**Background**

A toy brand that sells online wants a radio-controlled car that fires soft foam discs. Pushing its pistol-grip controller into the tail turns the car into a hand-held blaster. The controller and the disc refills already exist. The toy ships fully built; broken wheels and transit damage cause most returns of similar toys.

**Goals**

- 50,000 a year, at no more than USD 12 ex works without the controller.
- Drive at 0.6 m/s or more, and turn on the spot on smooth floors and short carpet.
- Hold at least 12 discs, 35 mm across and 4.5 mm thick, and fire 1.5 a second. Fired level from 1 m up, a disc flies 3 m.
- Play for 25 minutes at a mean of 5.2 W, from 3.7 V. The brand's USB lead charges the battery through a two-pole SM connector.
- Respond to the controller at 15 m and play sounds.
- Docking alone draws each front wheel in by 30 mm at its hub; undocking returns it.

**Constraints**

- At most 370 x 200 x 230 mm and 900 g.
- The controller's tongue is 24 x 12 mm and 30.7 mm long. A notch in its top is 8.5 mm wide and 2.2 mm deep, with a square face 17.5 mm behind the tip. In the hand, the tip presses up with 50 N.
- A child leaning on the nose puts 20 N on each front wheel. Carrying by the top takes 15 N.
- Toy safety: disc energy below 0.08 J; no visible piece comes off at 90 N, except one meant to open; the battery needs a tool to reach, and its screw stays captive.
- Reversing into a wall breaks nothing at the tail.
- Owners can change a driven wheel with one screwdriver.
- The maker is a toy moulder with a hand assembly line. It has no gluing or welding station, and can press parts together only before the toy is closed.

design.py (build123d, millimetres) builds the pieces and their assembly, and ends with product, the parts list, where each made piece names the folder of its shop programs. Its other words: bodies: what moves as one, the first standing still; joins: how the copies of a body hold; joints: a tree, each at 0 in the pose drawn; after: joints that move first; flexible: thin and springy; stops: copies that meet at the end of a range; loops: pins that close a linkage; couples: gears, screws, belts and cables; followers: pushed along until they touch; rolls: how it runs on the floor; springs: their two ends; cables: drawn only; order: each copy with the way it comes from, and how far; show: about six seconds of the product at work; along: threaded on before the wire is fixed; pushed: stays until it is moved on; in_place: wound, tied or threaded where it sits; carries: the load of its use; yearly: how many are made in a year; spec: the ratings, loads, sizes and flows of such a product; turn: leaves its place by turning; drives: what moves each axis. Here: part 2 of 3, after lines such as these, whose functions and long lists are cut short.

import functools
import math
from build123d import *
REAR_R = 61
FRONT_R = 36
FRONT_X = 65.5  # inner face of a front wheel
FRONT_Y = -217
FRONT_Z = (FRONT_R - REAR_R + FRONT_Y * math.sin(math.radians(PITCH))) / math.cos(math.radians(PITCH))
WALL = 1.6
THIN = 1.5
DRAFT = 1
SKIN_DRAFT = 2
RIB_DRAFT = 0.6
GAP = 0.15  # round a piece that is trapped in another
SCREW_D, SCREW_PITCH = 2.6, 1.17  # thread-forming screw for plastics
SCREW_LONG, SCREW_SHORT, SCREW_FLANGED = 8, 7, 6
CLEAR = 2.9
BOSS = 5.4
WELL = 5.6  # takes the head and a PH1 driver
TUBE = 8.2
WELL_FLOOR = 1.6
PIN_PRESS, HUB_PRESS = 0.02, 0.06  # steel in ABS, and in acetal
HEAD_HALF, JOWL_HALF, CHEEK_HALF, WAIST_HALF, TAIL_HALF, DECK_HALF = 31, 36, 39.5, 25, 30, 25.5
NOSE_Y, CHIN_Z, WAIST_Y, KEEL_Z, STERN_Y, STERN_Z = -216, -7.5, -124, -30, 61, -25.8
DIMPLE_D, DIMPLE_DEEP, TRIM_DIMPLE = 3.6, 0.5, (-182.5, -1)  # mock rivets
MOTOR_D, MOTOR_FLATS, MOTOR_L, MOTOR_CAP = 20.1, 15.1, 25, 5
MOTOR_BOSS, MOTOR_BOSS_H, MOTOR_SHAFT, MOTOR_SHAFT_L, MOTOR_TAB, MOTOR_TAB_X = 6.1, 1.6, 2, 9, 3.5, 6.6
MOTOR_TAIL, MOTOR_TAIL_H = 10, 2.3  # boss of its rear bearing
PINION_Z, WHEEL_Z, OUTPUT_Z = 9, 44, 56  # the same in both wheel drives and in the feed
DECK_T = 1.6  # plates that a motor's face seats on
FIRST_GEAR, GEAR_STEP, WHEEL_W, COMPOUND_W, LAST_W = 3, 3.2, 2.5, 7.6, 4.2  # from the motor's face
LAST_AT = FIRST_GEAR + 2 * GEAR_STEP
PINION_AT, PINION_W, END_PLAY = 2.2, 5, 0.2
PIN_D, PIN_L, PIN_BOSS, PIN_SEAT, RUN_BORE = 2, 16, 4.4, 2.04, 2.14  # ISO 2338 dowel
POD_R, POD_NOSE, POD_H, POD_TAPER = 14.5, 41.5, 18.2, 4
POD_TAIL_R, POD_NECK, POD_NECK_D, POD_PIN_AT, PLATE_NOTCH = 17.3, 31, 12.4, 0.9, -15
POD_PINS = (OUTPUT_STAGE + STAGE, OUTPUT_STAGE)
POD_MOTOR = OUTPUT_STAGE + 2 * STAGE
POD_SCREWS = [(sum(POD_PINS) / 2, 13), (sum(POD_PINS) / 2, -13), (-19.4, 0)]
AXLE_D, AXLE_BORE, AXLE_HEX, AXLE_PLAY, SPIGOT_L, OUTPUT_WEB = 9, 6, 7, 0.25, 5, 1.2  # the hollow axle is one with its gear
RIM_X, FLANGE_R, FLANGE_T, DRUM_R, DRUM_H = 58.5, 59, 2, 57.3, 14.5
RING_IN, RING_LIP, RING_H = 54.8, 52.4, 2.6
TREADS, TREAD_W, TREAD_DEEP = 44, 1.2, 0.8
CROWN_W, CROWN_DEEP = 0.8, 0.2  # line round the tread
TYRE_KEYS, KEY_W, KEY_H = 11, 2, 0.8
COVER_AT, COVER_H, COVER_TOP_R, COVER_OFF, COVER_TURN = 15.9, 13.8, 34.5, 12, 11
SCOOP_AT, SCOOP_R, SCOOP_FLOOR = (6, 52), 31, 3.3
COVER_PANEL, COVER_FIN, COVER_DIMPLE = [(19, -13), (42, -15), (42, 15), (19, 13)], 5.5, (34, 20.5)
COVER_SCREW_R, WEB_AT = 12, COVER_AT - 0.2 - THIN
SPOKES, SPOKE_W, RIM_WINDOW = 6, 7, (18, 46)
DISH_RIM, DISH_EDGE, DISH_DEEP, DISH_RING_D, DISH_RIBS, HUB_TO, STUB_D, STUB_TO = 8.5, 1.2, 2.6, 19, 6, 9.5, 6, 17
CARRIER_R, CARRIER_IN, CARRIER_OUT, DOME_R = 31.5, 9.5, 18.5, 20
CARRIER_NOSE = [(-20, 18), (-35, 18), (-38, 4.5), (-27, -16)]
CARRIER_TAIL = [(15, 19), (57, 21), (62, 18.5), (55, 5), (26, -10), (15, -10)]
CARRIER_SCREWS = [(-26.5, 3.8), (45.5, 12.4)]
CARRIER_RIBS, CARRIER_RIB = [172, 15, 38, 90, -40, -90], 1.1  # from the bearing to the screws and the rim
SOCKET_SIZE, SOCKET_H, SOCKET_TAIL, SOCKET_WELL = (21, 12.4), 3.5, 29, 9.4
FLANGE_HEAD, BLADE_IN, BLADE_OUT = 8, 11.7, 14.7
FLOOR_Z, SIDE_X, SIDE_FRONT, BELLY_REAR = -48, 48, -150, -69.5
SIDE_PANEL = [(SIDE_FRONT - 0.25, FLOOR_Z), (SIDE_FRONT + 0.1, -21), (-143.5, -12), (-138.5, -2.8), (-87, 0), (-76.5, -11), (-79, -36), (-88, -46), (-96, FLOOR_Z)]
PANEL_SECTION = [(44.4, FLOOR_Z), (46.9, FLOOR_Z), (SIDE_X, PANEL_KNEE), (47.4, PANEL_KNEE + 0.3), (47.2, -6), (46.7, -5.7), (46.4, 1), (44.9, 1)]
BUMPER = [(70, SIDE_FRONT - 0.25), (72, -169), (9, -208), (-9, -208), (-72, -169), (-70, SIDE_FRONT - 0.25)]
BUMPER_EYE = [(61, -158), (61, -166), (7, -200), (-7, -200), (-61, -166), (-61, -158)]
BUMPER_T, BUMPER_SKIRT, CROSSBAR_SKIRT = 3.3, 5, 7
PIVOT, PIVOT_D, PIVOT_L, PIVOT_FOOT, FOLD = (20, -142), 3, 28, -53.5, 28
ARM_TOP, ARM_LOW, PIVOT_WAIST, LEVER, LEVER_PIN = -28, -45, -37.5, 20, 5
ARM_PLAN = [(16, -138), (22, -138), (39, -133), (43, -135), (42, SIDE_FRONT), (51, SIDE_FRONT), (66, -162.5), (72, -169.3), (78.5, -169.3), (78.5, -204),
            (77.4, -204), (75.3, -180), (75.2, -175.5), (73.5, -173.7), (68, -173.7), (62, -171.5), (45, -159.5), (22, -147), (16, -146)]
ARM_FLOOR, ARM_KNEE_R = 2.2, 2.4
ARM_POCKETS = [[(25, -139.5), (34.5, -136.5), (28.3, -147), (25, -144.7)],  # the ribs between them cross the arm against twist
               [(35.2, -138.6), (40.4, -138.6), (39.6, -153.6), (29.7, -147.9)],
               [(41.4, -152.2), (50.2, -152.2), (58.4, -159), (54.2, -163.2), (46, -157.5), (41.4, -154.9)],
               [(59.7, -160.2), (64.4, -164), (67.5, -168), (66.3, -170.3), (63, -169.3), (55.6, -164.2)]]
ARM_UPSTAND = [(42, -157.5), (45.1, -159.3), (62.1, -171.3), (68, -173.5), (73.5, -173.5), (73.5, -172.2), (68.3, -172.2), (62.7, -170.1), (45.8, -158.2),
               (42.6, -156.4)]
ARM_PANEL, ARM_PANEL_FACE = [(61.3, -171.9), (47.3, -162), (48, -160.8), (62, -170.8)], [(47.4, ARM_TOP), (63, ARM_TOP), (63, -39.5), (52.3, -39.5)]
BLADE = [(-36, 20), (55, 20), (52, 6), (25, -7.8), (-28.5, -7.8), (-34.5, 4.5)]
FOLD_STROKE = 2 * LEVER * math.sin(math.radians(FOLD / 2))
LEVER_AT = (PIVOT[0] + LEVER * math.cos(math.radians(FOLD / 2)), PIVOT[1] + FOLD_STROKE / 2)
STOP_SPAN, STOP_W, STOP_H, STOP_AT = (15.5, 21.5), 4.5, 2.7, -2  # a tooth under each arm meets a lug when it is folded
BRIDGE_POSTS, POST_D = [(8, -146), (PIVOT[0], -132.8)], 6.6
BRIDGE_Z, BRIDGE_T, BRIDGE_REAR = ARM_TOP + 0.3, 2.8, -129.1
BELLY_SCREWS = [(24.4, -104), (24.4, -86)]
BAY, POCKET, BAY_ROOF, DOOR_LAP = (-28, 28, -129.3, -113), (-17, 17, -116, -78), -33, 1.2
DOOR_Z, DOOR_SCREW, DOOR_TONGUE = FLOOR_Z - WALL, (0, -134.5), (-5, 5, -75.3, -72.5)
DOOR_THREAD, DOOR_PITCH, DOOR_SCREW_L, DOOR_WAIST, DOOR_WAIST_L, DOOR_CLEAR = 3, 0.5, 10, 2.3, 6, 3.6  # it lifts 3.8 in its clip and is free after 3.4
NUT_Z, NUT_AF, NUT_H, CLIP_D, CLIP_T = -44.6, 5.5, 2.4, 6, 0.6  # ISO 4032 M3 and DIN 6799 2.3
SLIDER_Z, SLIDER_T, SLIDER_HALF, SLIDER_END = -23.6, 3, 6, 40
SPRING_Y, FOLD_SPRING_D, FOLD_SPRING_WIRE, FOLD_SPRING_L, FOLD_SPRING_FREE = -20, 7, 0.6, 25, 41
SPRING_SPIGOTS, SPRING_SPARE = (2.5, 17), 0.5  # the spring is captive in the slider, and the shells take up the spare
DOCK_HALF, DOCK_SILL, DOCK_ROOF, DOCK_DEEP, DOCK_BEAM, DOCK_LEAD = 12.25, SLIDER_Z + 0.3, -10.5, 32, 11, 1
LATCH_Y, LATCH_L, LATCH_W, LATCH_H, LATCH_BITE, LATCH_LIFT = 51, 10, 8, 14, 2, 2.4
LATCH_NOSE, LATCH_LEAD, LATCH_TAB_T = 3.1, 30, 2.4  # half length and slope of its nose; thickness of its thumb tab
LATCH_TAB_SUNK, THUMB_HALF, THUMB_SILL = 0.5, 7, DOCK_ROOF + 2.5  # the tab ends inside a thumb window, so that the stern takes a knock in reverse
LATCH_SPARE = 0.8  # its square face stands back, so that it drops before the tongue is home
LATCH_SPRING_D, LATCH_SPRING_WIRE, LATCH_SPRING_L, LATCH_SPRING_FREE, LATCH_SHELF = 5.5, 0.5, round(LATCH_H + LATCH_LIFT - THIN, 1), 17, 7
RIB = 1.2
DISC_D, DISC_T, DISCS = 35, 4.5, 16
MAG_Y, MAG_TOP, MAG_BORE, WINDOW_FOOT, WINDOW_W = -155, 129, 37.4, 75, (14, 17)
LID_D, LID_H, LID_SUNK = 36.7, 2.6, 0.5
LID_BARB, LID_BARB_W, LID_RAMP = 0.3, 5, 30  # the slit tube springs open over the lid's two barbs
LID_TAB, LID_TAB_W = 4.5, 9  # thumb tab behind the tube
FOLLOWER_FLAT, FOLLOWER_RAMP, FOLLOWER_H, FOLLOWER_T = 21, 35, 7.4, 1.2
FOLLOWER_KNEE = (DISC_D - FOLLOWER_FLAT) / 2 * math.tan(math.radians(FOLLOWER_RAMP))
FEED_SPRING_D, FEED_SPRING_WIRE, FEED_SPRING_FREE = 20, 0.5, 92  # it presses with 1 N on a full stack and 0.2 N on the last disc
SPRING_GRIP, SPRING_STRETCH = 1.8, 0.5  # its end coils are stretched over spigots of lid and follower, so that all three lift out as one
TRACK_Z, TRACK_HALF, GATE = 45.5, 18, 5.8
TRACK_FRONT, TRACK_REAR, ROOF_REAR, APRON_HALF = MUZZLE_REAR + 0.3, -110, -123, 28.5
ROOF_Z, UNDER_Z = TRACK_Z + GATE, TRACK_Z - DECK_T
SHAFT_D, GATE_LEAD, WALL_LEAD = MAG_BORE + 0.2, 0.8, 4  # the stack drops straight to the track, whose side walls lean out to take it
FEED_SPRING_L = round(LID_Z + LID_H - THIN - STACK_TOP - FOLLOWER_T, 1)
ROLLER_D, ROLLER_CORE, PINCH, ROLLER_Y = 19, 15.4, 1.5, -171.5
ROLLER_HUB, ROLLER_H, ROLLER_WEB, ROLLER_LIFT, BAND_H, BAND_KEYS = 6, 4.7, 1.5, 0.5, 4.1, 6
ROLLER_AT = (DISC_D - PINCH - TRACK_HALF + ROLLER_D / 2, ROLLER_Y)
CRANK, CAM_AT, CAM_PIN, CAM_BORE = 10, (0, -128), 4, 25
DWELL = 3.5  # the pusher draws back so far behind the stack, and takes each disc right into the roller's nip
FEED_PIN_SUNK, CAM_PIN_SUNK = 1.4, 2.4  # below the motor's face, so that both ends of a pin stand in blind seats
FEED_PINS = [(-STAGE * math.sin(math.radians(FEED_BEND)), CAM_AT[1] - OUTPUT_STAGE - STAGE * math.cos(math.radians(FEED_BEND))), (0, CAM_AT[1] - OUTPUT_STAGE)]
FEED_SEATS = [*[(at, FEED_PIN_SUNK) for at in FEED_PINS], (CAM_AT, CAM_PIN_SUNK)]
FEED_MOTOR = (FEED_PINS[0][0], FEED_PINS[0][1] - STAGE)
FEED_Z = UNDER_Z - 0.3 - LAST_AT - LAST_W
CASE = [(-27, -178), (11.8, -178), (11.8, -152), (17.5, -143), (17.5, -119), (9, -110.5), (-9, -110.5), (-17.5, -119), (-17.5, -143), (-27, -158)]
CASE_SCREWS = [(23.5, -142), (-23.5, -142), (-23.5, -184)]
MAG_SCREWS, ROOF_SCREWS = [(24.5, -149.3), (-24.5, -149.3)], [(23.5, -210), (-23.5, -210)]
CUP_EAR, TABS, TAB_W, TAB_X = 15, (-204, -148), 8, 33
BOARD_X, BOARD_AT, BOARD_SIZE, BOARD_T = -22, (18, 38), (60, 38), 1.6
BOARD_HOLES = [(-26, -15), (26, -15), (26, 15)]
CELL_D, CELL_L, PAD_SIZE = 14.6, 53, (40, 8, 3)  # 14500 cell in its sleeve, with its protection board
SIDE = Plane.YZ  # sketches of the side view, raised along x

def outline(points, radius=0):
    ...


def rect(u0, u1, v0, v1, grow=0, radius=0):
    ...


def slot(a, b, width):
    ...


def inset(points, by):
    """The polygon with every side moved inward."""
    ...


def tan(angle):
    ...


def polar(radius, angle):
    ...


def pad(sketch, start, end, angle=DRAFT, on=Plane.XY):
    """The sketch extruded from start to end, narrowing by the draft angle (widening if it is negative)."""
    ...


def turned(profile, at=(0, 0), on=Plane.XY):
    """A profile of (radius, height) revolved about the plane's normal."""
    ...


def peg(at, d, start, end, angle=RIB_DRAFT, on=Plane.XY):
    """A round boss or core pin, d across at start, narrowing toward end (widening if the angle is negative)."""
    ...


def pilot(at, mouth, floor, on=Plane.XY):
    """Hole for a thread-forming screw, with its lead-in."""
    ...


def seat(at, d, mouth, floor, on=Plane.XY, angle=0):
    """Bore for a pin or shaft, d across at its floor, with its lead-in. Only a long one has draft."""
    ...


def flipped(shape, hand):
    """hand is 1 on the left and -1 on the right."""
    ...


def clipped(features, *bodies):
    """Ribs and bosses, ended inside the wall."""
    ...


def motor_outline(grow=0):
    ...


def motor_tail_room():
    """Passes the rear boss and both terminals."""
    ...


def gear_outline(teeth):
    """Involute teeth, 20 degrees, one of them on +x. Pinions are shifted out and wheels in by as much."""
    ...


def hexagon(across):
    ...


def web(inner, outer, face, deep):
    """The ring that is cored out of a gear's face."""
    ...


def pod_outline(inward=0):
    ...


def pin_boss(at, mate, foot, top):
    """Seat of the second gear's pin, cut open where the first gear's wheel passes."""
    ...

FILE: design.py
def make_drive_pod():
    floor, rebate, thrust = POD_H - DECK_T, DECK_T + GAP, LAST_AT + LAST_W + END_PLAY
    tops = [FIRST_GEAR + k * GEAR_STEP + COMPOUND_W + END_PLAY for k in (0, 1)]
    *posts, lug = POD_SCREWS
    with BuildPart() as pod:
        add(pad(pod_outline(), 0, POD_H, POD_TAPER))
        fillet(pod.faces().sort_by(Axis.Z)[-1].edges(), 3)
        add(pad(slot(lug, (lug[0] + 5, 0), BOSS + 0.2), 0, SCREW_LONG + 1, DRAFT))
        with BuildPart(mode=Mode.SUBTRACT) as room:
            add(pad(pod_outline(WALL), 0, floor, POD_TAPER))
            fillet(room.faces().sort_by(Axis.Z)[-1].edges(), 1.3)
        add(pad(pod_outline(1.1), 0, rebate, DRAFT), mode=Mode.SUBTRACT)  # rebate for the gear plate
        # axle bearing, pin seats and screw posts
        add([peg((0, 0), POD_NECK_D + 0.3, floor, POD_NECK), peg((0, 0), POD_NECK_D - 0.4, thrust, floor + 0.5, -DRAFT),
             *[peg((s, 0), 4.6, top, floor + 0.5, -DRAFT) for s, top in zip(POD_PINS, tops)]])
        add(clipped([pad(Rot(0, 0, turn) * rect(-14, 14, -0.7, 0.7), POD_H - 1, POD_NECK, RIB_DRAFT) for turn in (0, 90)],
                    turned([(0, POD_H - 0.5), (12.5, POD_H - 0.5), (5, POD_NECK - 3), (0, POD_NECK - 3)])))  # gussets
        add(clipped([pad(slot((s, t), (s, 1.3 * t), BOSS - 0.4), 0, POD_H, -RIB_DRAFT) for s, t in posts],
                    pad(pod_outline(0.6), 0, SCREW_LONG, POD_TAPER), pad(pod_outline(WALL - 0.4), 0, floor + 0.2, POD_TAPER)))
        add([seat((0, 0), AXLE_D + AXLE_PLAY, thrust, POD_NECK, angle=RIB_DRAFT), *[pilot(at, 0, SCREW_LONG - 0.6) for at in POD_SCREWS],
             *[seat((s, 0), PIN_SEAT, top, POD_PIN_AT + PIN_L + 0.2) for s, top in zip(POD_PINS, tops)]], mode=Mode.SUBTRACT)
    return pod.part


def make_gear_plate():
    tops = [FIRST_GEAR + k * GEAR_STEP - END_PLAY for k in range(3)]
    (first, second), spigot, tip = [(s, 0) for s in POD_PINS], (AXLE_BORE - AXLE_PLAY) / 2, tops[2] + SPIGOT_L
    with BuildPart() as plate:
        add(pad(pod_outline(1.22), 0, DECK_T, DRAFT))
        add(pad(rect(-POD_TAIL_R, PLATE_NOTCH, -4, 4), 0, DECK_T, -DRAFT), mode=Mode.SUBTRACT)  # notch for the gate's vestige
        add([peg(first, PIN_BOSS, DECK_T, tops[0]), pin_boss(second, first, DECK_T, tops[1]), peg((0, 0), AXLE_D, DECK_T, tops[2]),
             turned([(0, tops[2]), (spigot, tops[2]), (spigot - 0.05, tip - 0.5), (spigot - 0.5, tip), (0, tip)])])
        add([peg((0, 0), AXLE_D - 2 * THIN, 0, tops[2] - DECK_T), peg((0, 0), 2 * (spigot - RIB), 0, tip - RIB),
             *[seat(at, PIN_SEAT, top, POD_PIN_AT) for at, top in zip((first, second), tops)], seat((POD_MOTOR, 0), MOTOR_BOSS + 0.1, 0, DECK_T),
             *[pad(slot((s, t), (s, 1.3 * t), BOSS - 0.1), 0, DECK_T, 0) for s, t in POD_SCREWS[:2]]], mode=Mode.SUBTRACT)
    return plate.part


# ---------------------------------------------------------------- rear wheel, about z from its inner face
def cover_screws():
    return [polar(COVER_SCREW_R, 60 + 120 * k) for k in range(3)]


def tyre_keys():
    return [pad(Rot(0, 0, 360 / TYRE_KEYS * k) * rect(DRUM_R - 0.8, DRUM_R + KEY_H, -KEY_W / 2, KEY_W / 2), FLANGE_T, DRUM_H, RIB_DRAFT) for k in range(TYRE_KEYS)]


def make_rear_rim():
    hub, web, top = TAIL_HALF + POD_NECK + 0.5 - RIM_X, WEB_AT, WEB_AT + THIN
    with BuildPart() as rim:
        add(turned([(0, hub), (5.5, hub), (5.65, web), (RING_LIP - 2, web), (RING_LIP - 1, DRUM_H - THIN), (DRUM_R - THIN - 0.15, DRUM_H - THIN), (DRUM_R - THIN, 0),
                    (FLANGE_R - 0.8, 0), (FLANGE_R - 0.1, 0.7), (FLANGE_R, FLANGE_T), (DRUM_R + 0.15, FLANGE_T), (DRUM_R, DRUM_H), (RING_LIP - 0.1, DRUM_H),
                    (RING_LIP - 0.2, top), (0, top)]))
        # spokes under the cover, each with its rib, and the hub's hexagon
        with BuildSketch(Plane.XY.offset(top), mode=Mode.PRIVATE) as windows:
            Circle(RIM_WINDOW[1])
            Circle(RIM_WINDOW[0], mode=Mode.SUBTRACT)
            with PolarLocations(RIM_WINDOW[1] / 2, SPOKES, 180 / SPOKES):
                Rectangle(RIM_WINDOW[1] + 2, SPOKE_W, mode=Mode.SUBTRACT)
            fillet(windows.vertices(), 3)
        extrude(windows.sketch, THIN, dir=(0, 0, -1), mode=Mode.SUBTRACT)
        add([pad(Rot(0, 0, 360 / SPOKES * (k + 0.5)) * rect(4.6, DRUM_R - 1, -0.6, 0.6), web + 0.5, web - 5, RIB_DRAFT) for k in range(SPOKES)])
        add(tyre_keys())
        add([pad(hexagon(AXLE_HEX + 0.12), hub, web, RIB_DRAFT), pad(hexagon(AXLE_HEX + 0.9), hub, hub + 0.5, 40),
             *[peg(at, CLEAR, web - 1, top, 0) for at in [(0, 0), *cover_screws()]]], mode=Mode.SUBTRACT)
    return rim.part


def make_tyre():
    mid = (FLANGE_T + DRUM_H) / 2
    with BuildPart() as tyre:
        with BuildSketch(Plane.XZ):
            with BuildLine():
                Polyline((REAR_R - 1.2, FLANGE_T), (DRUM_R - 0.2, FLANGE_T), (DRUM_R - 0.3, DRUM_H), (REAR_R - 1.2, DRUM_H))
                ThreePointArc((REAR_R - 1.2, DRUM_H), (REAR_R, mid), (REAR_R - 1.2, FLANGE_T))
            make_face()
        revolve(axis=Axis.Z)
        with PolarLocations(REAR_R, TREADS, start_angle=180 / TREADS):
            Box(2 * (TREAD_DEEP + 0.6), TREAD_W, 3 * DRUM_H, mode=Mode.SUBTRACT)
        add([*tyre_keys(), turned([(REAR_R + CROWN_DEEP, mid - CROWN_W), (REAR_R + CROWN_DEEP, mid + CROWN_W), (REAR_R - CROWN_DEEP, mid)])], mode=Mode.SUBTRACT)
    return tyre.part


def make_accent_ring():
    """Its seat on the rim lies on z = 0."""
    lip = COVER_AT - DRUM_H
    with BuildPart() as ring:
        with BuildSketch(Plane.XZ) as section:
            Polygon((RING_LIP, 0), (FLANGE_R, 0), (FLANGE_R - 0.1, RING_H), (RING_IN + 0.1, RING_H), (RING_IN, lip), (RING_LIP + 0.05, lip), align=None)
            fillet(section.vertices().group_by(Axis.Y)[-1].sort_by(Axis.X)[-1], 1.6)
        revolve(axis=Axis.Z)
    return ring.part


def cover_skin(inward=0):
    """A cone that leans to one side, with two finger scoops and a sunk panel."""
    top, slant = COVER_H - inward, 2.2 * inward
    with BuildPart() as skin:
        with BuildSketch(Plane.XY.offset(1)):
            Circle(RING_IN - 0.4 - slant)
        with BuildSketch(Plane.XY.offset(top)):
            with Locations((COVER_OFF + inward * 0.2, 0)):
                Circle(COVER_TOP_R - inward * 0.3)
        loft(ruled=True)
        add(peg((0, 0), 2 * (RING_IN - 0.4 - slant), 1, 0, -3))
        add([peg((SCOOP_AT[0], way * SCOOP_AT[1]), 2 * (SCOOP_R + 0.7 * inward), SCOOP_FLOOR - inward, COVER_H + 1, -23) for way in (1, -1)], mode=Mode.SUBTRACT)
        add(pad(outline(inset(COVER_PANEL, -inward)), COVER_H - 3 - inward, COVER_H + 1, -5), mode=Mode.SUBTRACT)
    return skin.part


def make_wheel_cover():
    with BuildPart() as cover:
        add(cover_skin())
        add(cover_skin(THIN), mode=Mode.SUBTRACT)
        add([pad(rect(COVER_PANEL[0][0] - 1, COVER_PANEL[1][0] + 0.8, way * COVER_FIN - 0.8, way * COVER_FIN + 0.8), COVER_H - 3.5, COVER_H - 0.2, SKIN_DRAFT)
             for way in (1, -1)])  # fins in the sunk panel
        add([peg((COVER_DIMPLE[0], way * COVER_DIMPLE[1]), DIMPLE_D, COVER_H - DIMPLE_DEEP, COVER_H + 1, -20) for way in (1, -1)], mode=Mode.SUBTRACT)
        add([*[peg(at, BOSS, -0.2, COVER_H - 1, -RIB_DRAFT) for at in cover_screws()], peg((0, 0), TUBE - 0.4, 0.2, COVER_H - 1, -RIB_DRAFT)])
        add([*[pilot(at, -0.2, COVER_H - THIN) for at in cover_screws()], peg((0, 0), WELL - 0.2, 0.2, COVER_H, -RIB_DRAFT)], mode=Mode.SUBTRACT)
    return cover.part


# ---------------------------------------------------------------- front wheels, arms and belly
def make_front_wheel():
    """About z from its inner face: a shallow dome inside a hard rim, ribbed behind."""
    ring, lip = DISH_RING_D / 2, FRONT_R - 2.2
    with BuildPart() as dish:
        with BuildSketch(Plane.XZ) as section:
            with BuildLine():
                Polyline((ring, 0.5), (ring - 0.6, -0.8), (ring - 2, -0.8), (ring - 2.6, 0.8), (2.9, 0.8), (2.4, -0.8), (0, -0.8), (0, STUB_TO),
                         (STUB_D / 2 - 0.3, STUB_TO), (STUB_D / 2, STUB_TO - 0.3), (STUB_D / 2 + 0.07, HUB_TO), (3.8, HUB_TO), (3.9, 0.7 + THIN), (ring, 0.7 + THIN))
                ThreePointArc((ring, 0.7 + THIN), (22, 1.3 + THIN), (lip, DISH_DEEP + THIN))
                Polyline((lip, DISH_DEEP + THIN), (lip + 0.1, DISH_RIM), (FRONT_R - 0.3, DISH_RIM), (FRONT_R, DISH_EDGE))
                RadiusArc((FRONT_R, DISH_EDGE), (FRONT_R - DISH_EDGE, 0), DISH_EDGE)
                Polyline((FRONT_R - DISH_EDGE, 0), (lip + 0.2, 0), (lip, DISH_DEEP))
                ThreePointArc((lip, DISH_DEEP), (22, 1.2), (ring, 0.5))
            make_face()
            fillet(section.vertices().sort_by_distance((FRONT_R, DISH_RIM, 0))[0], 1)
        revolve(axis=Axis.Z)
        web = turned([(3.3, 1.6), (ring, 1.6), (lip + 0.7, DISH_DEEP + 0.7), (lip + 0.7, DISH_RIM - 0.4), (3.3, DISH_RIM - 0.4)])
        add([pad(Rot(0, 0, 360 / DISH_RIBS * k + 35) * rect(2, FRONT_R, -0.6, 0.6), 0, DISH_RIM, RIB_DRAFT) & web for k in range(DISH_RIBS)])
        add(pilot((0, 0), STUB_TO, 1.6), mode=Mode.SUBTRACT)
    return dish.part


def carrier_outline(inward=0):
    with BuildSketch() as sketch:
        Circle(CARRIER_R - inward)
        add([outline(inset(CARRIER_NOSE + [(0, 0)], inward)), outline(inset(CARRIER_TAIL, inward))])
        if not inward:
            fillet(sketch.vertices(), THIN)
    return sketch.sketch


def carrier(hand):
    """x runs out from the wheel's inner face, along its axis."""
    (long, high), top, floor, seat_x = SOCKET_SIZE, CARRIER_OUT + SOCKET_H, STUB_TO - 0.3, BLADE_OUT + WELL_FLOOR
    with BuildPart() as plate:
        add(pad(carrier_outline(), CARRIER_IN, CARRIER_OUT, SKIN_DRAFT, SIDE))
        fillet(plate.faces().sort_by(Axis.X)[-1].edges(), 0.9)
        add(pad(carrier_outline(THIN), CARRIER_IN, CARRIER_OUT - THIN, SKIN_DRAFT, SIDE), mode=Mode.SUBTRACT)
        add(turned([(0, CARRIER_OUT), (DOME_R - 1, CARRIER_OUT), (DOME_R - 6, CARRIER_OUT + 0.8), (0, CARRIER_OUT + 0.8)], on=SIDE))
        add(pad(rect(-long / 2, long / 2, -high / 2, high / 2), CARRIER_OUT, top, DRAFT, SIDE))
        add([pad(outline([(CARRIER_OUT - 0.2, long / 2 - 0.5), (top - 0.1, long / 2 - 0.5), (CARRIER_OUT + 0.5, SOCKET_TAIL),
                          (CARRIER_OUT - 0.2, SOCKET_TAIL)]), way * (high / 2 - 1.3), way * (high / 2 - 0.1), 0)
             for way in (1, -1)])
        add(pad(rect(-long / 2, long / 2, -high / 2, high / 2, -1.2), CARRIER_OUT + 1, top + 1, -DRAFT, SIDE), mode=Mode.SUBTRACT)
        add(clipped([pad(Rot(0, 0, turn) * rect(4, 65, -CARRIER_RIB / 2, CARRIER_RIB / 2), BLADE_OUT + 0.2, CARRIER_OUT - 1, -DRAFT, SIDE) for turn in CARRIER_RIBS],
                    pad(carrier_outline(THIN / 2), CARRIER_IN, CARRIER_OUT, 0, SIDE)))
        # bearing of the dish's stub, and seats of the two screws
        add([turned([(0, HUB_TO + 0.1), (4.5, HUB_TO + 0.1), (4.6, floor - THIN), (6.1, floor - THIN), (6.2, CARRIER_OUT - 1), (0, CARRIER_OUT - 1)], on=SIDE),
             *[peg(at, TUBE - 0.4, BLADE_OUT, CARRIER_OUT - 1, -DRAFT, SIDE) for at in CARRIER_SCREWS]])
        add([peg((0, 0), SOCKET_WELL, floor, top, -DRAFT, SIDE), *[peg(at, WELL, seat_x, CARRIER_OUT + 1, -DRAFT, SIDE) for at in CARRIER_SCREWS]],
            mode=Mode.SUBTRACT)
        add([peg((0, 0), STUB_D + 0.3, HUB_TO, top, -RIB_DRAFT, SIDE), *[peg(at, CLEAR, CARRIER_IN, top, 0, SIDE) for at in CARRIER_SCREWS]], mode=Mode.SUBTRACT)
        if hand < 0:
            mirror(about=Plane.YZ, mode=Mode.REPLACE)
    return plate.part


def make_left_carrier():
    return carrier(1)


def make_right_carrier():
    return carrier(-1)


DISH_PLANE = Plane((FRONT_X, FRONT_Y, FRONT_Z), (0, 1, 0), (1, 0, 0))


def arm_side_holes():
    return [peg((0, 0), 9.6, BLADE_IN - 1, BLADE_OUT + 1, 0, DISH_PLANE), *[pilot(at, BLADE_OUT, CARRIER_IN - 1.1, DISH_PLANE) for at in CARRIER_SCREWS]]


def arm(hand):
    inner, outer, nose, low = FRONT_X + BLADE_IN, FRONT_X + BLADE_OUT, FRONT_Y + CARRIER_SCREWS[0][0], FRONT_Z - 9
    tail_y, tail_z = FRONT_Y + CARRIER_SCREWS[1][0], FRONT_Z + CARRIER_SCREWS[1][1]
    clear, foot, pin_top = FRONT_X + CARRIER_IN - 0.4, FLOOR_Z + 0.7, SLIDER_Z + SLIDER_T
    with BuildPart() as lever:
        add(pad(outline([(x, y, ARM_KNEE_R if y == SIDE_FRONT else 1) if x < inner else (x, y) for x, y in ARM_PLAN]), ARM_TOP, ARM_LOW))
        add([pad(rect(inner, outer, FRONT_Y - 33, FRONT_Y + 54), ARM_TOP, low, RIB_DRAFT),
             pad(rect(clear + 0.1, outer - 1, nose - 2.3, nose + 2.3), ARM_TOP, FRONT_Z + 1, RIB_DRAFT),
             pad(rect(clear - 4, outer - 1, tail_y, tail_y + BOSS / 2 + 0.1), ARM_TOP, tail_z - BOSS / 2, RIB_DRAFT)])  # bosses of the carrier's screws
        # the blade lies inside the carrier
        add(pad(rect(clear, clear + 15, FRONT_Y - 40, FRONT_Y + 70), ARM_TOP, low - 5, -DRAFT) - pad(outline(BLADE), 0, 26, 0, DISH_PLANE), mode=Mode.SUBTRACT)
        add(pad(outline([(clear - 6, ARM_LOW), (clear, ARM_LOW + 3), (clear, ARM_LOW)]), 160, -FRONT_Y - FRONT_R - 5, 0, Plane.XZ),
            mode=Mode.SUBTRACT)  # ramps up to the blade
        add([pad(outline(pocket, 0.6), ARM_TOP, ARM_LOW + ARM_FLOOR, RIB_DRAFT) for pocket in ARM_POCKETS], mode=Mode.SUBTRACT)
        add([pad(outline(ARM_UPSTAND), ARM_TOP, ARM_TOP + 5), pad(outline(ARM_PANEL), ARM_TOP, ARM_LOW) & pad(outline(ARM_PANEL_FACE), 150, 180, 0, Plane.XZ)])
        # pivot boss, stop tooth and the pin for the slider
        add(pad(Pos(*PIVOT) * Rot(0, 0, STOP_AT) * rect(*STOP_SPAN, 0, STOP_W), ARM_LOW, ARM_LOW - STOP_H))
        add([peg(PIVOT, 7, ARM_LOW, foot), peg(LEVER_AT, LEVER_PIN + 0.4, ARM_LOW + 1, pin_top, 0.5)])
        add([*[seat(PIVOT, PIVOT_D + 0.1, mouth, PIVOT_WAIST, angle=0.5) for mouth in (ARM_TOP, foot)], peg(LEVER_AT, 2.5, pin_top, ARM_LOW + ARM_FLOOR),
             *arm_side_holes()], mode=Mode.SUBTRACT)
        if hand < 0:
            mirror(about=Plane.YZ, mode=Mode.REPLACE)
    return lever.part


def make_left_arm():
    return arm(1)


def make_right_arm():
    return arm(-1)


def paired(points):
    return [(way * x, y) for x, y in points for way in (1, -1)]


def bay_plan(grow=0):
    (_, wide, front, step), (_, narrow, _, rear) = BAY, POCKET
    half = [(wide, front), (wide, step), (narrow, step), (narrow, rear)]
    return outline(inset(half + [(-x, y) for x, y in half[::-1]], -grow), 1.5)


def keeper_room(top):
    """The door's tongue lies in it, and the steel that forms it comes down through the floor."""
    return pad(rect(*DOOR_TONGUE[:3], DOOR_TONGUE[3] + 0.8, 0.2), DOOR_Z - DECK_T - 0.1, top, -3)


def make_belly():
    under, tubes, posts, pivots = DOOR_Z, paired(BELLY_SCREWS), paired(BRIDGE_POSTS), paired([PIVOT])
    edge, bar, roof, waist = PANEL_SECTION[1][0], FLOOR_Z - BUMPER_T, BAY_ROOF + THIN, KEEL_Z + 1.4
    (tube_x, first), (_, last) = BELLY_SCREWS
    floor = [(edge, SIDE_FRONT - 0.25), (edge, -96), (31, -96), (31, -81), (20, -74), (8, BELLY_REAR)]
    panel = pad(outline(PANEL_SECTION), 60, 160, 0, Plane.XZ) & pad(outline(SIDE_PANEL), 40, 50, 0, SIDE)
    sweep_up = pad(outline([(12, FLOOR_Z - CROSSBAR_SKIRT - 0.1), (BUMPER[1][0] + 1, bar - 0.2), (BUMPER[1][0] + 1, FLOOR_Z - 10), (12, FLOOR_Z - 10)]),
                   149, 215, 0, Plane.XZ)  # the skirt runs out toward the wings
    lug = pad(Pos(*PIVOT) * Rot(0, 0, STOP_AT - FOLD) * rect(*STOP_SPAN, -STOP_W, 0), FLOOR_Z, FLOOR_Z + STOP_H)
    (spine_x, spine_y), (post_x, _) = BRIDGE_POSTS
    webs = [pad(rect(spine_x - 0.9, spine_x + 0.9, spine_y, BAY[2] - 0.5), FLOOR_Z, BRIDGE_Z - 0.3, RIB_DRAFT),
            pad(rect(tube_x - 0.9, tube_x + 0.9, BAY[3] + 0.5, last), FLOOR_Z, roof - 0.1, RIB_DRAFT),
            *[pad(rect(POCKET[1] + 0.5, tube_x, y - 0.9, y + 0.9), FLOOR_Z, roof - 0.1, RIB_DRAFT) for y in (first, last)],
            *[pad(rect(x - 1.2, x + 1.2, BRIDGE_REAR + 0.1, WAIST_Y - 0.1), roof - 0.5, BRIDGE_Z + BRIDGE_T, RIB_DRAFT) for x in (spine_x, post_x)],
            pad(rect(post_x - 1.1, post_x + 1.1, WAIST_Y - 1, BAY[3]), roof - 0.5, waist, RIB_DRAFT)]
    with BuildPart() as belly:
        with BuildSketch(mode=Mode.PRIVATE) as plan:
            add([outline(floor + [(-x, y) for x, y in floor[::-1]]), outline(BUMPER)])
        add(pad(plan.sketch, FLOOR_Z, under, SKIN_DRAFT))
        add(pad(outline(inset(BUMPER, 0.07)), under, FLOOR_Z - BUMPER_SKIRT, SKIN_DRAFT))
        add(pad(outline(inset(BUMPER, WALL)), bar, FLOOR_Z - BUMPER_SKIRT - 1, -SKIN_DRAFT), mode=Mode.SUBTRACT)
        add(pad(outline(BUMPER_EYE), FLOOR_Z, bar - 0.01, -SKIN_DRAFT), mode=Mode.SUBTRACT)
        add(pad(rect(-60, 60, BUMPER_EYE[0][1] + 0.2, BUMPER_EYE[0][1] + 0.2 + WALL), bar, FLOOR_Z - CROSSBAR_SKIRT, DRAFT))
        add([sweep_up, flipped(sweep_up, -1)], mode=Mode.SUBTRACT)
        add([panel, flipped(panel, -1), lug, flipped(lug, -1)])
        # battery bay, screw wells, pivot seats, the bridge's posts, and the webs that tie them and bear on the waist
        add([pad(bay_plan(THIN), FLOOR_Z, roof, DRAFT), *[peg(at, TUBE + 0.6, FLOOR_Z, KEEL_Z + 0.7, DRAFT) for at in tubes],
             *[peg(at, POST_D, FLOOR_Z, BRIDGE_Z) for at in posts], *[flipped(web, hand) for web in webs for hand in (1, -1)],
             *[turned([(0, PIVOT_FOOT - THIN), (3.1, PIVOT_FOOT - THIN), (3.2, under + 0.5), (3.6, FLOOR_Z), (3.5, FLOOR_Z + 0.5), (0, FLOOR_Z + 0.5)], at)
               for at in pivots]])
        # pocket of the door's nut, and keeper of its tongue
        add([peg(DOOR_SCREW, 9.4, FLOOR_Z, NUT_Z + NUT_H + 1.2),
             pad(rect(*DOOR_TONGUE[:2], DOOR_TONGUE[2] + 1.6, DOOR_TONGUE[3] + 0.8, 1.6), under, under - DECK_T - THIN, SKIN_DRAFT)])
        add([pad(bay_plan(), under, BAY_ROOF, DRAFT), keeper_room(FLOOR_Z + 1),
             *[peg(at, WELL + 0.6, under, KEEL_Z + 0.7 - WELL_FLOOR, DRAFT) for at in tubes], *[peg(at, 3.6, under, ARM_TOP - 8.5) for at in posts],
             *[pilot(at, BRIDGE_Z, ARM_TOP - 7.2) for at in posts], *[seat(at, PIVOT_D - PIN_PRESS, FLOOR_Z + 0.5, PIVOT_FOOT) for at in pivots],
             peg(DOOR_SCREW, CLIP_D + 0.6, under, under + CLIP_T + 0.3, 5), pad(Pos(*DOOR_SCREW) * hexagon(NUT_AF + 0.15), NUT_Z, NUT_Z + NUT_H + 2, -DRAFT)],
            mode=Mode.SUBTRACT)
        add([pad(rect(*POCKET[:2], BAY[3] + 6, POCKET[3], -1.5, 2), BAY_ROOF - 0.1, roof + 0.1, 0),  # the supply's socket hangs through the roof
             peg(DOOR_SCREW, DOOR_CLEAR, under, NUT_Z), *[peg(at, CLEAR, KEEL_Z - 3, KEEL_Z + 2, 0) for at in tubes]], mode=Mode.SUBTRACT)
    return belly.part


def make_pivot_bridge():
    """It ties the tops of both pivot pins to four posts, and its tube keeps the door's nut down."""
    top, pivots, posts = BRIDGE_Z + BRIDGE_T, paired([PIVOT]), paired(BRIDGE_POSTS)
    half = [(PIVOT[0] + 4.6, BRIDGE_REAR), (PIVOT[0] + 4.6, PIVOT[1] - 4.2), (BRIDGE_POSTS[0][0] + 3, BRIDGE_POSTS[0][1] - 4.5)]
    with BuildPart() as bridge:
        add(pad(outline(half + [(-x, y) for x, y in half[::-1]], 2), BRIDGE_Z, top, SKIN_DRAFT))
        add([*[peg(at, 6.2, top, PIVOT_FOOT + PIVOT_L + 1.3, SKIN_DRAFT) for at in pivots], peg(DOOR_SCREW, NUT_AF + 0.2, BRIDGE_Z, NUT_Z + NUT_H + 0.3)])
        add([*[seat(at, PIVOT_D + 0.08, BRIDGE_Z, PIVOT_FOOT + PIVOT_L + 0.2) for at in pivots], *[peg(at, CLEAR, BRIDGE_Z, BRIDGE_Z + DECK_T, 0) for at in posts],
             *[peg(at, WELL - 0.3, BRIDGE_Z + DECK_T, top, -SKIN_DRAFT) for at in posts], peg(DOOR_SCREW, DOOR_CLEAR + 0.1, top, NUT_Z + NUT_H)], mode=Mode.SUBTRACT)
    return bridge.part


def make_battery_door():
    """Its tongue goes into the belly's keeper, and one screw draws it shut."""
    outside = DOOR_Z - DECK_T
    with BuildPart() as door:
        with BuildSketch(mode=Mode.PRIVATE) as plan:
            add([bay_plan(DOOR_LAP), slot(DOOR_SCREW, (0, BAY[2]), 10), rect(*DOOR_TONGUE[:2], POCKET[3], DOOR_TONGUE[3])])
        add(pad(plan.sketch, DOOR_Z, outside, 5))
        add(pad(bay_plan(-0.6), DOOR_Z, DOOR_Z + THIN, 5) - pad(bay_plan(-1.9), DOOR_Z, DOOR_Z + THIN, -5))  # rim that stands in the bay
        add([pad(rect(-8, 8, y - 0.5, y + 0.5), outside, outside - 0.6, 10) for y in (-111, -107, -103)])  # finger grip
        add(peg(DOOR_SCREW, DOOR_THREAD + 0.2, DOOR_Z, outside, 0), mode=Mode.SUBTRACT)
    return door.part


def make_battery_pad():
    with BuildPart() as foam:
        extrude(rect(-PAD_SIZE[0] / 2, PAD_SIZE[0] / 2, -PAD_SIZE[1] / 2, PAD_SIZE[1] / 2, radius=2), PAD_SIZE[2], dir=(0, 0, 1))
    return foam.part

def make_fold_slider():
    top, (x, y), stop = SLIDER_Z + SLIDER_T, LEVER_AT, WAIST_Y + WALL + 0.25 + FOLD_STROKE
    half = [(SLIDER_HALF, SLIDER_END), (SLIDER_HALF, stop + 4), (SLIDER_HALF + 3, stop + 3), (SLIDER_HALF + 3, stop), (SLIDER_HALF, stop),
            (SLIDER_HALF, WAIST_Y + 0.1), (14, WAIST_Y + 0.1), (x + 4, y + 5.6), (x + 4, y - 5.6)]
    with BuildPart() as slider:
        add(pad(outline(half + [(-u, v) for u, v in half[::-1]]), SLIDER_Z, top, DRAFT))
        add([pad(rect(-SLIDER_HALF + 0.2, SLIDER_HALF - 0.2, SLIDER_END - 2.2, SLIDER_END - 0.1), top, DOCK_ROOF - 1, DRAFT),  # the tongue pushes here
             pad(outline([(SLIDER_END - 10, top), (SLIDER_END - 1.5, top), (SLIDER_END - 1.5, DOCK_ROOF - 1.5)]), -0.7, 0.7, 0, SIDE)])
        add([pad(slot((way * (x - 0.4), y), (way * (x + 8), y), LEVER_PIN + 0.25), SLIDER_Z, top, 0) for way in (1, -1)], mode=Mode.SUBTRACT)
        seat_y = SPRING_Y + FOLD_SPRING_L
        front, (short, long) = SPRING_Y - SPRING_SPARE, SPRING_SPIGOTS
        spigots = [outline([(-2.2, front - 1), (2.2, front - 1), (2.2, front + 0.6), (0.8, front + short), (-0.8, front + short), (-2.2, front + 0.6)]),
                   rect(-2.2, 2.2, seat_y - long, seat_y + 2, radius=1.5)]
        add(pad(rect(-FOLD_SPRING_D / 2 - 0.2, FOLD_SPRING_D / 2 + 0.2, front, seat_y), SLIDER_Z, top, 0)
            - [pad(spigot, SLIDER_Z, top, 0) for spigot in spigots], mode=Mode.SUBTRACT)  # spring window
        add([pad(rect(THIN - SLIDER_HALF, SLIDER_HALF - THIN, *span, radius=1), top, SLIDER_Z + WALL, SKIN_DRAFT)
             for span in ((WAIST_Y, front - 3), (seat_y + 3, SLIDER_END - 11))], mode=Mode.SUBTRACT)  # cored out
    return slider.part


def make_dock_latch():
    """Its shoulder lies on z = 0. The tongue lifts it by the ramp, the square face locks, and a thumb lifts the tab to let go."""
    half, foot, tip = LATCH_W / 2, LATCH_NOSE - 0.05, -RIB - LATCH_BITE
    nose = [(LATCH_SPARE - LATCH_NOSE, 0), (LATCH_SPARE - foot, tip), (foot - LATCH_BITE / tan(LATCH_LEAD), tip), (foot, -RIB), (LATCH_NOSE, 0)]
    with BuildPart() as latch:
        add(pad(rect(-half, half, -LATCH_L / 2, LATCH_L / 2), LATCH_H, 0, 0.5))
        add(pad(rect(-half + 0.3, half - 0.3, 0, STERN_Y - LATCH_TAB_SUNK - LATCH_Y, radius=1.5), LATCH_H, LATCH_H - LATCH_TAB_T, DRAFT))
        add(pad(outline(nose), -half + 0.3, half - 0.3, 0, SIDE))
        add(seat((0, 0), LATCH_SPRING_D + 0.2, LATCH_H, THIN, angle=0.5), mode=Mode.SUBTRACT)
    return latch.part


def coil(outer, wire, length):
    with BuildPart() as spring:
        with BuildSketch():
            Circle(outer / 2)
            Circle(outer / 2 - wire, mode=Mode.SUBTRACT)
        extrude(amount=length)
    return spring.part


def make_fold_spring():
    return coil(FOLD_SPRING_D, FOLD_SPRING_WIRE, FOLD_SPRING_L)


def make_latch_spring():
    return coil(LATCH_SPRING_D, LATCH_SPRING_WIRE, LATCH_SPRING_L)


def make_follower_spring():
    return coil(FEED_SPRING_D, FEED_SPRING_WIRE, FEED_SPRING_L)


# ---------------------------------------------------------------- launcher
def roller_screws():
    return [(ROLLER_AT[0], ROLLER_Y + way * CUP_EAR) for way in (1, -1)]


def feed_screws():
    return [(FEED_MOTOR[0] + way * CUP_EAR, FEED_MOTOR[1]) for way in (1, -1)]


def make_launch_channel():
    outer, first_top, pin_top = TRACK_HALF + DECK_T, FEED_Z + FIRST_GEAR + COMPOUND_W + END_PLAY, FEED_Z - FEED_PIN_SUNK + PIN_L + 0.1
    with BuildPart() as channel:
        with BuildSketch(mode=Mode.PRIVATE) as plan:
            add([rect(-APRON_HALF, APRON_HALF, TRACK_FRONT, -137), rect(-outer - 0.2, outer + 0.2, -140, TRACK_REAR),
                 rect(20, 34.2, ROLLER_Y - 12, ROLLER_Y + 12, radius=4),
                 *[rect(-TAB_X, TAB_X, y - TAB_W / 2, y + TAB_W / 2, radius=1) for y in TABS]])
        add(pad(plan.sketch, UNDER_Z, TRACK_Z, DRAFT))
        add([pad(rect(way * TRACK_HALF, way * outer, TRACK_FRONT + 0.2, TRACK_REAR - 0.2), TRACK_Z, ROOF_Z, RIB_DRAFT) for way in (1, -1)])
        add([pad(rect(way * (TRACK_HALF + 0.5), way * (outer + 0.9), MAG_Y - 7, MAG_Y + 7), TRACK_Z, ROOF_Z, RIB_DRAFT) for way in (1, -1)])
        add([peg(ROLLER_AT, ROLLER_D + 2, TRACK_Z, ROOF_Z + 1, -DRAFT),
             turned([(0, ROOF_Z - WALL_LEAD), (TRACK_HALF - 0.1, ROOF_Z - WALL_LEAD), (SHAFT_D / 2, ROOF_Z), (0, ROOF_Z)], (0, MAG_Y))], mode=Mode.SUBTRACT)
        add([*[peg(at, BOSS, TRACK_Z, ROOF_Z) for at in ROOF_SCREWS + CASE_SCREWS + roller_screws()],
             *[peg(at, BOSS, TRACK_Z, ROOF_Z + DECK_T) for at in MAG_SCREWS],  # these two locate the cover
             peg(FEED_PINS[0], 4.6, UNDER_Z, first_top, DRAFT)])
        add([seat(CAM_AT, CAM_BORE, UNDER_Z, TRACK_Z), seat(ROLLER_AT, MOTOR_BOSS + 0.1, UNDER_Z, TRACK_Z),
             seat(FEED_PINS[0], PIN_SEAT, first_top, pin_top), seat(FEED_PINS[1], PIN_SEAT, UNDER_Z, pin_top),
             *[pilot(at, ROOF_Z + DECK_T, UNDER_Z) for at in MAG_SCREWS], *[pilot(at, ROOF_Z, UNDER_Z) for at in ROOF_SCREWS],
             *[pilot(at, UNDER_Z, ROOF_Z) for at in CASE_SCREWS + roller_screws()]], mode=Mode.SUBTRACT)
    return channel.part


def make_channel_cover():
    top, foot, bore, ears = ROOF_Z + DECK_T, MAG_BORE / 2 + THIN, SHAFT_D / 2, MAG_SCREWS[0][1]
    with BuildPart() as cover:
        with BuildSketch(mode=Mode.PRIVATE) as plan:
            add([rect(-APRON_HALF, APRON_HALF, TRACK_FRONT, -133, radius=2), rect(-TRACK_HALF - DECK_T, TRACK_HALF + DECK_T, -140, ROOF_REAR, radius=2)])
        add(pad(plan.sketch, ROOF_Z, top, DRAFT))
        add(turned([(foot + GAP, top), (foot + GAP + 1.3, top), (foot + GAP + 1.2, top + 2), (foot + GAP + 0.3, top + 2)], (0, MAG_Y)))  # collar
        add([pad(rect(-30, 30, ears - 4, ears + 4), top, top + 3, -SKIN_DRAFT), pad(rect(-4, 4, MAG_Y + 10, MAG_Y + 30), top, top + 3, -SKIN_DRAFT)],
            mode=Mode.SUBTRACT)  # gaps for the magazine's ears and its gate mark
        add([pad(rect(way * 16 - 0.7, way * 16 + 0.7, MAG_Y + 13, ROOF_REAR - 1), ROOF_Z, TRACK_Z + DISC_T - 0.2, DRAFT)
             for way in (1, -1)])  # they hold the pusher down
        add(turned([(0, ROOF_Z), (bore + GATE_LEAD, ROOF_Z), (bore, ROOF_Z + GATE_LEAD), (bore, top), (0, top)], (0, MAG_Y)),
            mode=Mode.SUBTRACT)  # its bevel leads into the gate
        add([peg(ROLLER_AT, 4, ROOF_Z, top, 0), *[peg(at, CLEAR, ROOF_Z, top, 0) for at in ROOF_SCREWS],
             *[peg(at, BOSS + 0.1, ROOF_Z, top, 0) for at in MAG_SCREWS]], mode=Mode.SUBTRACT)
    return cover.part


def magazine_window():
    foot, high = WINDOW_FOOT - ROOF_Z - DECK_T, MAG_TOP - ROOF_Z - DECK_T
    return pad(outline([(-WINDOW_W[0] / 2, foot), (WINDOW_W[0] / 2, foot), (WINDOW_W[1] / 2 + 0.3, high + 9), (-WINDOW_W[1] / 2 - 0.3, high + 9)], 4),
               10, 30, 0, Plane.XZ)


def barb_window():
    ledge = MAG_TOP - ROOF_Z - DECK_T - LID_H - LID_SUNK
    return pad(rect(-LID_BARB_W / 2 - 0.3, LID_BARB_W / 2 + 0.3, ledge, ledge + 1.7), LID_D / 2 - 0.4, LID_D / 2 + 4, 0, SIDE)


def make_magazine():
    """Its foot lies on z = 0; the window looks to -y."""
    high = MAG_TOP - ROOF_Z - DECK_T
    ears = [(x, y - MAG_Y) for x, y in MAG_SCREWS]
    with BuildPart() as tube:
        add(peg((0, 0), MAG_BORE + 2 * THIN, 0, high))
        chamfer(tube.edges().group_by(Axis.Z)[-1], 0.3)
        add(pad(slot(*ears, 7), 0, THIN, DRAFT))
        add([peg((0, 0), MAG_BORE, 0, high), seat((0, 0), LID_D + 0.1, high, high - LID_H - LID_SUNK), *[peg(at, CLEAR, 0, THIN, 0) for at in ears]],
            mode=Mode.SUBTRACT)
        add([magazine_window(), barb_window(), flipped(barb_window(), -1),
             pad(rect(-LID_TAB_W / 2, LID_TAB_W / 2, 10, 30, 0.3), high - LID_SUNK - THIN - 0.1, high + 1, -3)], mode=Mode.SUBTRACT)
    return tube.part


def spring_spigot(root, way):
    """The follower spring's end coil is pushed over it."""
    r, tip = FEED_SPRING_D / 2 - FEED_SPRING_WIRE + 0.02, root + way * SPRING_GRIP
    return turned([(r, root), (r - 0.02, tip - way * 0.4), (r - 0.3, tip), (r - 1.15, tip), (r - 1.2, root)])


def make_magazine_lid():
    """Its rim lies on z = 0; a key stands in the window, and the thumb tab behind the tube."""
    r, crest, barb = LID_D / 2 - 0.05, LID_H - THIN, LID_D / 2 + 0.05 + LID_BARB
    ramp = 0.55 / tan(LID_RAMP)
    with BuildPart() as lid:
        add(turned([(0, LID_H), (r, LID_H), (r, 0.3), (r - 0.3, 0), (r - 1.4, 0), (r - THIN, crest), (0, crest)]))
        add([pad(rect(-4, 4, -r - 1.2, -r + 1, radius=0.8), crest, LID_H),
             pad(rect(-LID_TAB_W / 2, LID_TAB_W / 2, r - 5, r + 1.1 + LID_TAB, radius=2.5), crest, LID_H), spring_spigot(crest, -1)])
        add([pad(outline([(way * (barb - 0.55), crest - ramp), (way * barb, crest), (way * (barb - 0.55), crest + ramp)]),
                 -LID_BARB_W / 2, LID_BARB_W / 2, 0, Plane.XZ) for way in (1, -1)])
    return lid.part


def make_magazine_follower():
    """It keeps the discs flat in any attitude. When the last has gone, the pusher lifts it by its cone."""
    r, flat, knee = DISC_D / 2, FOLLOWER_FLAT / 2, FOLLOWER_KNEE
    with BuildPart() as follower:
        add(turned([(0, 0), (flat, 0), (r, knee), (r - 0.1, FOLLOWER_H), (r - FOLLOWER_T, FOLLOWER_H), (r - FOLLOWER_T - 0.05, knee + 0.6),
                    (flat - 0.3, FOLLOWER_T), (0, FOLLOWER_T)]))
        add([spring_spigot(FOLLOWER_T, 1), peg((0, 0), 6, FOLLOWER_T, FOLLOWER_T + DIMPLE_DEEP, 45)])
        add(peg((0, 0), 5, 0, DIMPLE_DEEP, 45), mode=Mode.SUBTRACT)  # for the gate's vestige
    return follower.part


def make_foam_disc():
    with BuildPart() as disc:
        with BuildSketch():
            Circle(DISC_D / 2)
        extrude(amount=DISC_T)
    return disc.part


def make_feed_case():
    floor = FEED_Z + DECK_T
    tops = [FEED_Z + FIRST_GEAR - END_PLAY, FEED_Z + FIRST_GEAR + GEAR_STEP - END_PLAY, FEED_Z + FIRST_GEAR + 1]
    pins = [(at, top, FEED_Z - sunk) for (at, sunk), top in zip(FEED_SEATS, tops)]
    with BuildPart() as case:
        add(pad(outline(CASE, 3), UNDER_Z, FEED_Z, DRAFT))
        add([pad(slot(at, (at[0] * 0.5, max(at[1], -170)), 7), UNDER_Z, UNDER_Z - DECK_T, SKIN_DRAFT) for at in CASE_SCREWS])
        add(pad(outline(inset(CASE, THIN), 1.5), UNDER_Z, floor, DRAFT), mode=Mode.SUBTRACT)
        add([*[peg(at, PIN_BOSS, floor, top) for at, top, _ in pins[::2]], pin_boss(*FEED_PINS[::-1], floor, tops[1]),
             *[peg(at, PIN_BOSS + 0.2, FEED_Z, end - 1.1, SKIN_DRAFT) for at, _, end in pins],
             *[peg(at, BOSS, floor, FEED_Z + 7.5) for at in feed_screws()],
             pad(rect(feed_screws()[0][0], CASE[1][0] - 0.8, FEED_MOTOR[1] - 2.2, FEED_MOTOR[1] + 2.2), floor, FEED_Z + 7.5, RIB_DRAFT)])  # ties that boss to the wall
        add([*[seat(at, PIN_D - PIN_PRESS, top, end) for at, top, end in pins], seat(FEED_MOTOR, MOTOR_BOSS + 0.1, FEED_Z, floor),
             *[pilot(at, FEED_Z, FEED_Z + 7.5) for at in feed_screws()], *[peg(at, CLEAR, UNDER_Z - 2, UNDER_Z, 0) for at in CASE_SCREWS]], mode=Mode.SUBTRACT)
    return case.part


def make_motor_cup():
    """Its rim lies on z = 0, level with the motor's face."""
    floor, ears = -MOTOR_L - 0.1, [(way * CUP_EAR, 0) for way in (1, -1)]
    with BuildPart() as cup:
        add(pad(motor_outline(0.1 + 1.4), floor - THIN, 0, -0.5))
        add(pad(slot(*ears, 7), 0, -DECK_T, DRAFT))
        add(pad(motor_outline(0.1), floor, 0, -0.5), mode=Mode.SUBTRACT)
        add([pad(motor_tail_room(), floor - THIN, floor, 0), *[peg(at, CLEAR, -DECK_T, 0, 0) for at in ears]], mode=Mode.SUBTRACT)
    return cup.part


def make_feed_cam():
    """The underside of its teeth lies on z = 0; its crank pin stands on +y."""
    hub, pin_top = 1 + END_PLAY - 2 * GEAR_STEP, PIN_L - CAM_PIN_SUNK - LAST_AT + 0.1
    rim, rim_top = CAM_BORE / 2 - GAP, LAST_W + DECK_T - 0.3
    with BuildPart() as cam:
        extrude(gear_outline(OUTPUT_Z), LAST_W, dir=(0, 0, 1))
        add([peg((0, 0), 5.6, 0, hub, DRAFT), peg((0, CRANK), CAM_PIN, LAST_W, LAST_W + DECK_T + DISC_T - 0.8, 0.5)])
        add(turned([(rim - 1.4, LAST_W), (rim, LAST_W), (rim - 0.05, rim_top), (rim - 1.3, rim_top)]))  # runs in the channel's floor, and bears the crank's force
        add(peg((0, 0), 4.6, LAST_W, pin_top + 0.9, DRAFT))  # caps its steel pin
        add(web(3.4, 11.6, 0, 2.2), mode=Mode.SUBTRACT)
        add([seat((0, 0), RUN_BORE, hub, pin_top), peg((0, CRANK), 1.6, 0, LAST_W + DECK_T)], mode=Mode.SUBTRACT)
    return cam.part


def make_pusher():
    low, top, half, slot_y, nose_y = TRACK_Z + 0.1, TRACK_Z + DISC_T - 0.4, TRACK_HALF - 0.2, CAM_AT[1] + CRANK, MAG_Y + DWELL
    with BuildPart() as pusher:
        add(pad(rect(-half, half, nose_y + 9, slot_y + 5.5, radius=0.8), low, top, DRAFT))
        add(peg((0, nose_y), DISC_D + 0.4, low, top, -DRAFT), mode=Mode.SUBTRACT)  # the nose fits the disc
        add(pad(rect(-half + THIN, half - THIN, nose_y + 11, slot_y - 4.5), low, top - THIN, SKIN_DRAFT)
            - peg((0, nose_y), DISC_D + 0.4 + 2 * THIN, low, top, -SKIN_DRAFT), mode=Mode.SUBTRACT)
        add(pad(slot((-CRANK - 1, slot_y), (CRANK + 1, slot_y), CAM_PIN + 0.25), low, top, -0.5), mode=Mode.SUBTRACT)
    return pusher.part


def roller_blank():
    hub, r, low, high = ROLLER_HUB / 2, ROLLER_CORE / 2, (ROLLER_H - ROLLER_WEB) / 2, (ROLLER_H + ROLLER_WEB) / 2
    return turned([(0, 0), (hub - 0.05, 0), (hub, low), (r, low), (r - 0.05, high), (hub, high), (hub - 0.05, ROLLER_H), (0, ROLLER_H)])


def band_keys():
    return [peg(polar((ROLLER_HUB + ROLLER_CORE) / 4, 360 / BAND_KEYS * (k + 0.5)), 2, (ROLLER_H - ROLLER_WEB) / 2, (ROLLER_H + ROLLER_WEB) / 2, 0)
            for k in range(BAND_KEYS)]


def band_blank():
    return peg((0, 0), ROLLER_D, (ROLLER_H - BAND_H) / 2, (ROLLER_H + BAND_H) / 2)


def make_launch_roller():
    with BuildPart() as roller:
        add(roller_blank())
        add([seat((0, 0), MOTOR_SHAFT - HUB_PRESS, 0, ROLLER_H), *band_keys()], mode=Mode.SUBTRACT)
    return roller.part


def make_roller_band():
    """Moulded over the roller's web and through its holes, so that it can't lift at speed."""
    with BuildPart() as band:
        add(band_blank())
        add(roller_blank(), mode=Mode.SUBTRACT)
        add(band_keys())
    return band.part


def make_receiver_board():
    with BuildPart() as board:
        with BuildSketch():
            RectangleRounded(*BOARD_SIZE, 2)
            with Locations(*BOARD_HOLES):
                Circle(CLEAR / 2, mode=Mode.SUBTRACT)
        extrude(amount=BOARD_T)
    return board.part


# ---------------------------------------------------------------- bought parts
def make_motor():
    """130-size brushed motor; its face lies on z = 0."""
    with BuildPart() as motor:
        extrude(motor_outline(), MOTOR_L - MOTOR_CAP, dir=(0, 0, -1))
        fillet(motor.faces().sort_by(Axis.Z)[-1].edges(), 0.9)
        extrude(Pos(0, 0, MOTOR_CAP - MOTOR_L) * motor_outline(-0.5), MOTOR_CAP, dir=(0, 0, -1))
        add([peg((0, 0), MOTOR_BOSS, 0, MOTOR_BOSS_H, 0), peg((0, 0), MOTOR_TAIL, -MOTOR_L, -MOTOR_L - MOTOR_TAIL_H, 0)])
        with Locations(*[(way * MOTOR_TAB_X, 0, -MOTOR_L - MOTOR_TAB / 2) for way in (1, -1)]):
            Box(0.4, 2, MOTOR_TAB)
        Cylinder(MOTOR_SHAFT / 2 + 0.02, 2 * MOTOR_BOSS_H + 2, mode=Mode.SUBTRACT)
    return motor.part


def make_motor_shaft():
    with BuildPart() as shaft:
        add(peg((0, 0), MOTOR_SHAFT, -MOTOR_BOSS_H - 0.9, MOTOR_SHAFT_L, 0))
        chamfer(shaft.edges().group_by(Axis.Z)[-1], 0.2)
    return shaft.part


def make_capacitor():
    """Ceramic disc whose leads reach a motor's terminals."""
    with BuildPart() as disc:
        Cylinder(2, 1.6)
        fillet(disc.edges().filter_by(GeomType.CIRCLE), 0.6)
        Cylinder(0.25, 2 * MOTOR_TAB_X - 0.4, rotation=(0, 90, 0))
    return disc.part


def screw(length, flange=0):
    head = 4.9 / 2
    with BuildPart() as part:
        add(turned([(0, -length), (0.26, -length), (SCREW_D / 2, 2.08 - length), (SCREW_D / 2, 0), (head, 0), (head, 1.25), (1.65, 2.16), (0, 2.16)]))
        if flange:
            add(peg((0, 0), flange, 0, 0.7, 0))
        add([pad(Rot(0, 0, turn) * rect(-1.4, 1.4, -0.35, 0.35), 2.2, 0.9, 8) for turn in (0, 90)], mode=Mode.SUBTRACT)
    return part.part


def make_long_screw():
    return screw(SCREW_LONG)


def make_short_screw():
    return screw(SCREW_SHORT)


def make_flange_screw():
    return screw(SCREW_FLANGED, FLANGE_HEAD)


def make_door_screw():
    """ISO 7045 head on a waisted shank."""
    r, waist = DOOR_THREAD / 2, DOOR_WAIST / 2
    with BuildPart() as captive:
        add(turned([(0, -DOOR_SCREW_L), (r - 0.35, -DOOR_SCREW_L), (r, 0.35 - DOOR_SCREW_L), (r, -DOOR_WAIST_L), (waist, -DOOR_WAIST_L), (waist, 0), (2.8, 0),
                    (2.8, 1.1), (1.6, 2.4), (0, 2.4)]))
        add([pad(Rot(0, 0, turn) * rect(-1.4, 1.4, -0.35, 0.35), 2.5, 0.9, 8) for turn in (0, 90)], mode=Mode.SUBTRACT)
    return captive.part


def make_door_clip():
    with BuildPart() as clip:
        with BuildSketch():
            Circle(CLIP_D / 2)
            Circle(DOOR_WAIST / 2, mode=Mode.SUBTRACT)
            Polygon((0, -0.95), (CLIP_D, -2.2), (CLIP_D, 2.2), (0, 0.95), align=None, mode=Mode.SUBTRACT)
        extrude(amount=CLIP_T)
    return clip.part


def make_door_nut():
    with BuildPart() as nut:
        extrude(hexagon(NUT_AF), NUT_H, dir=(0, 0, 1))
        add(peg((0, 0), DOOR_THREAD, 0, NUT_H, 0), mode=Mode.SUBTRACT)
    return nut.part


def dowel(d, length):
    with BuildPart() as pin:
        Cylinder(d / 2, length, align=(Align.CENTER, Align.CENTER, Align.MIN))
        chamfer(pin.edges().filter_by(GeomType.CIRCLE), d / 10)
    return pin.part


def make_gear_pin():
    return dowel(PIN_D, PIN_L)


def make_pivot_pin():
    return dowel(PIVOT_D, PIVOT_L)


def make_cell():
    with BuildPart() as cell:
        Cylinder(CELL_D / 2, CELL_L)
        fillet(cell.edges().filter_by(GeomType.CIRCLE), 0.8)
    return cell.part
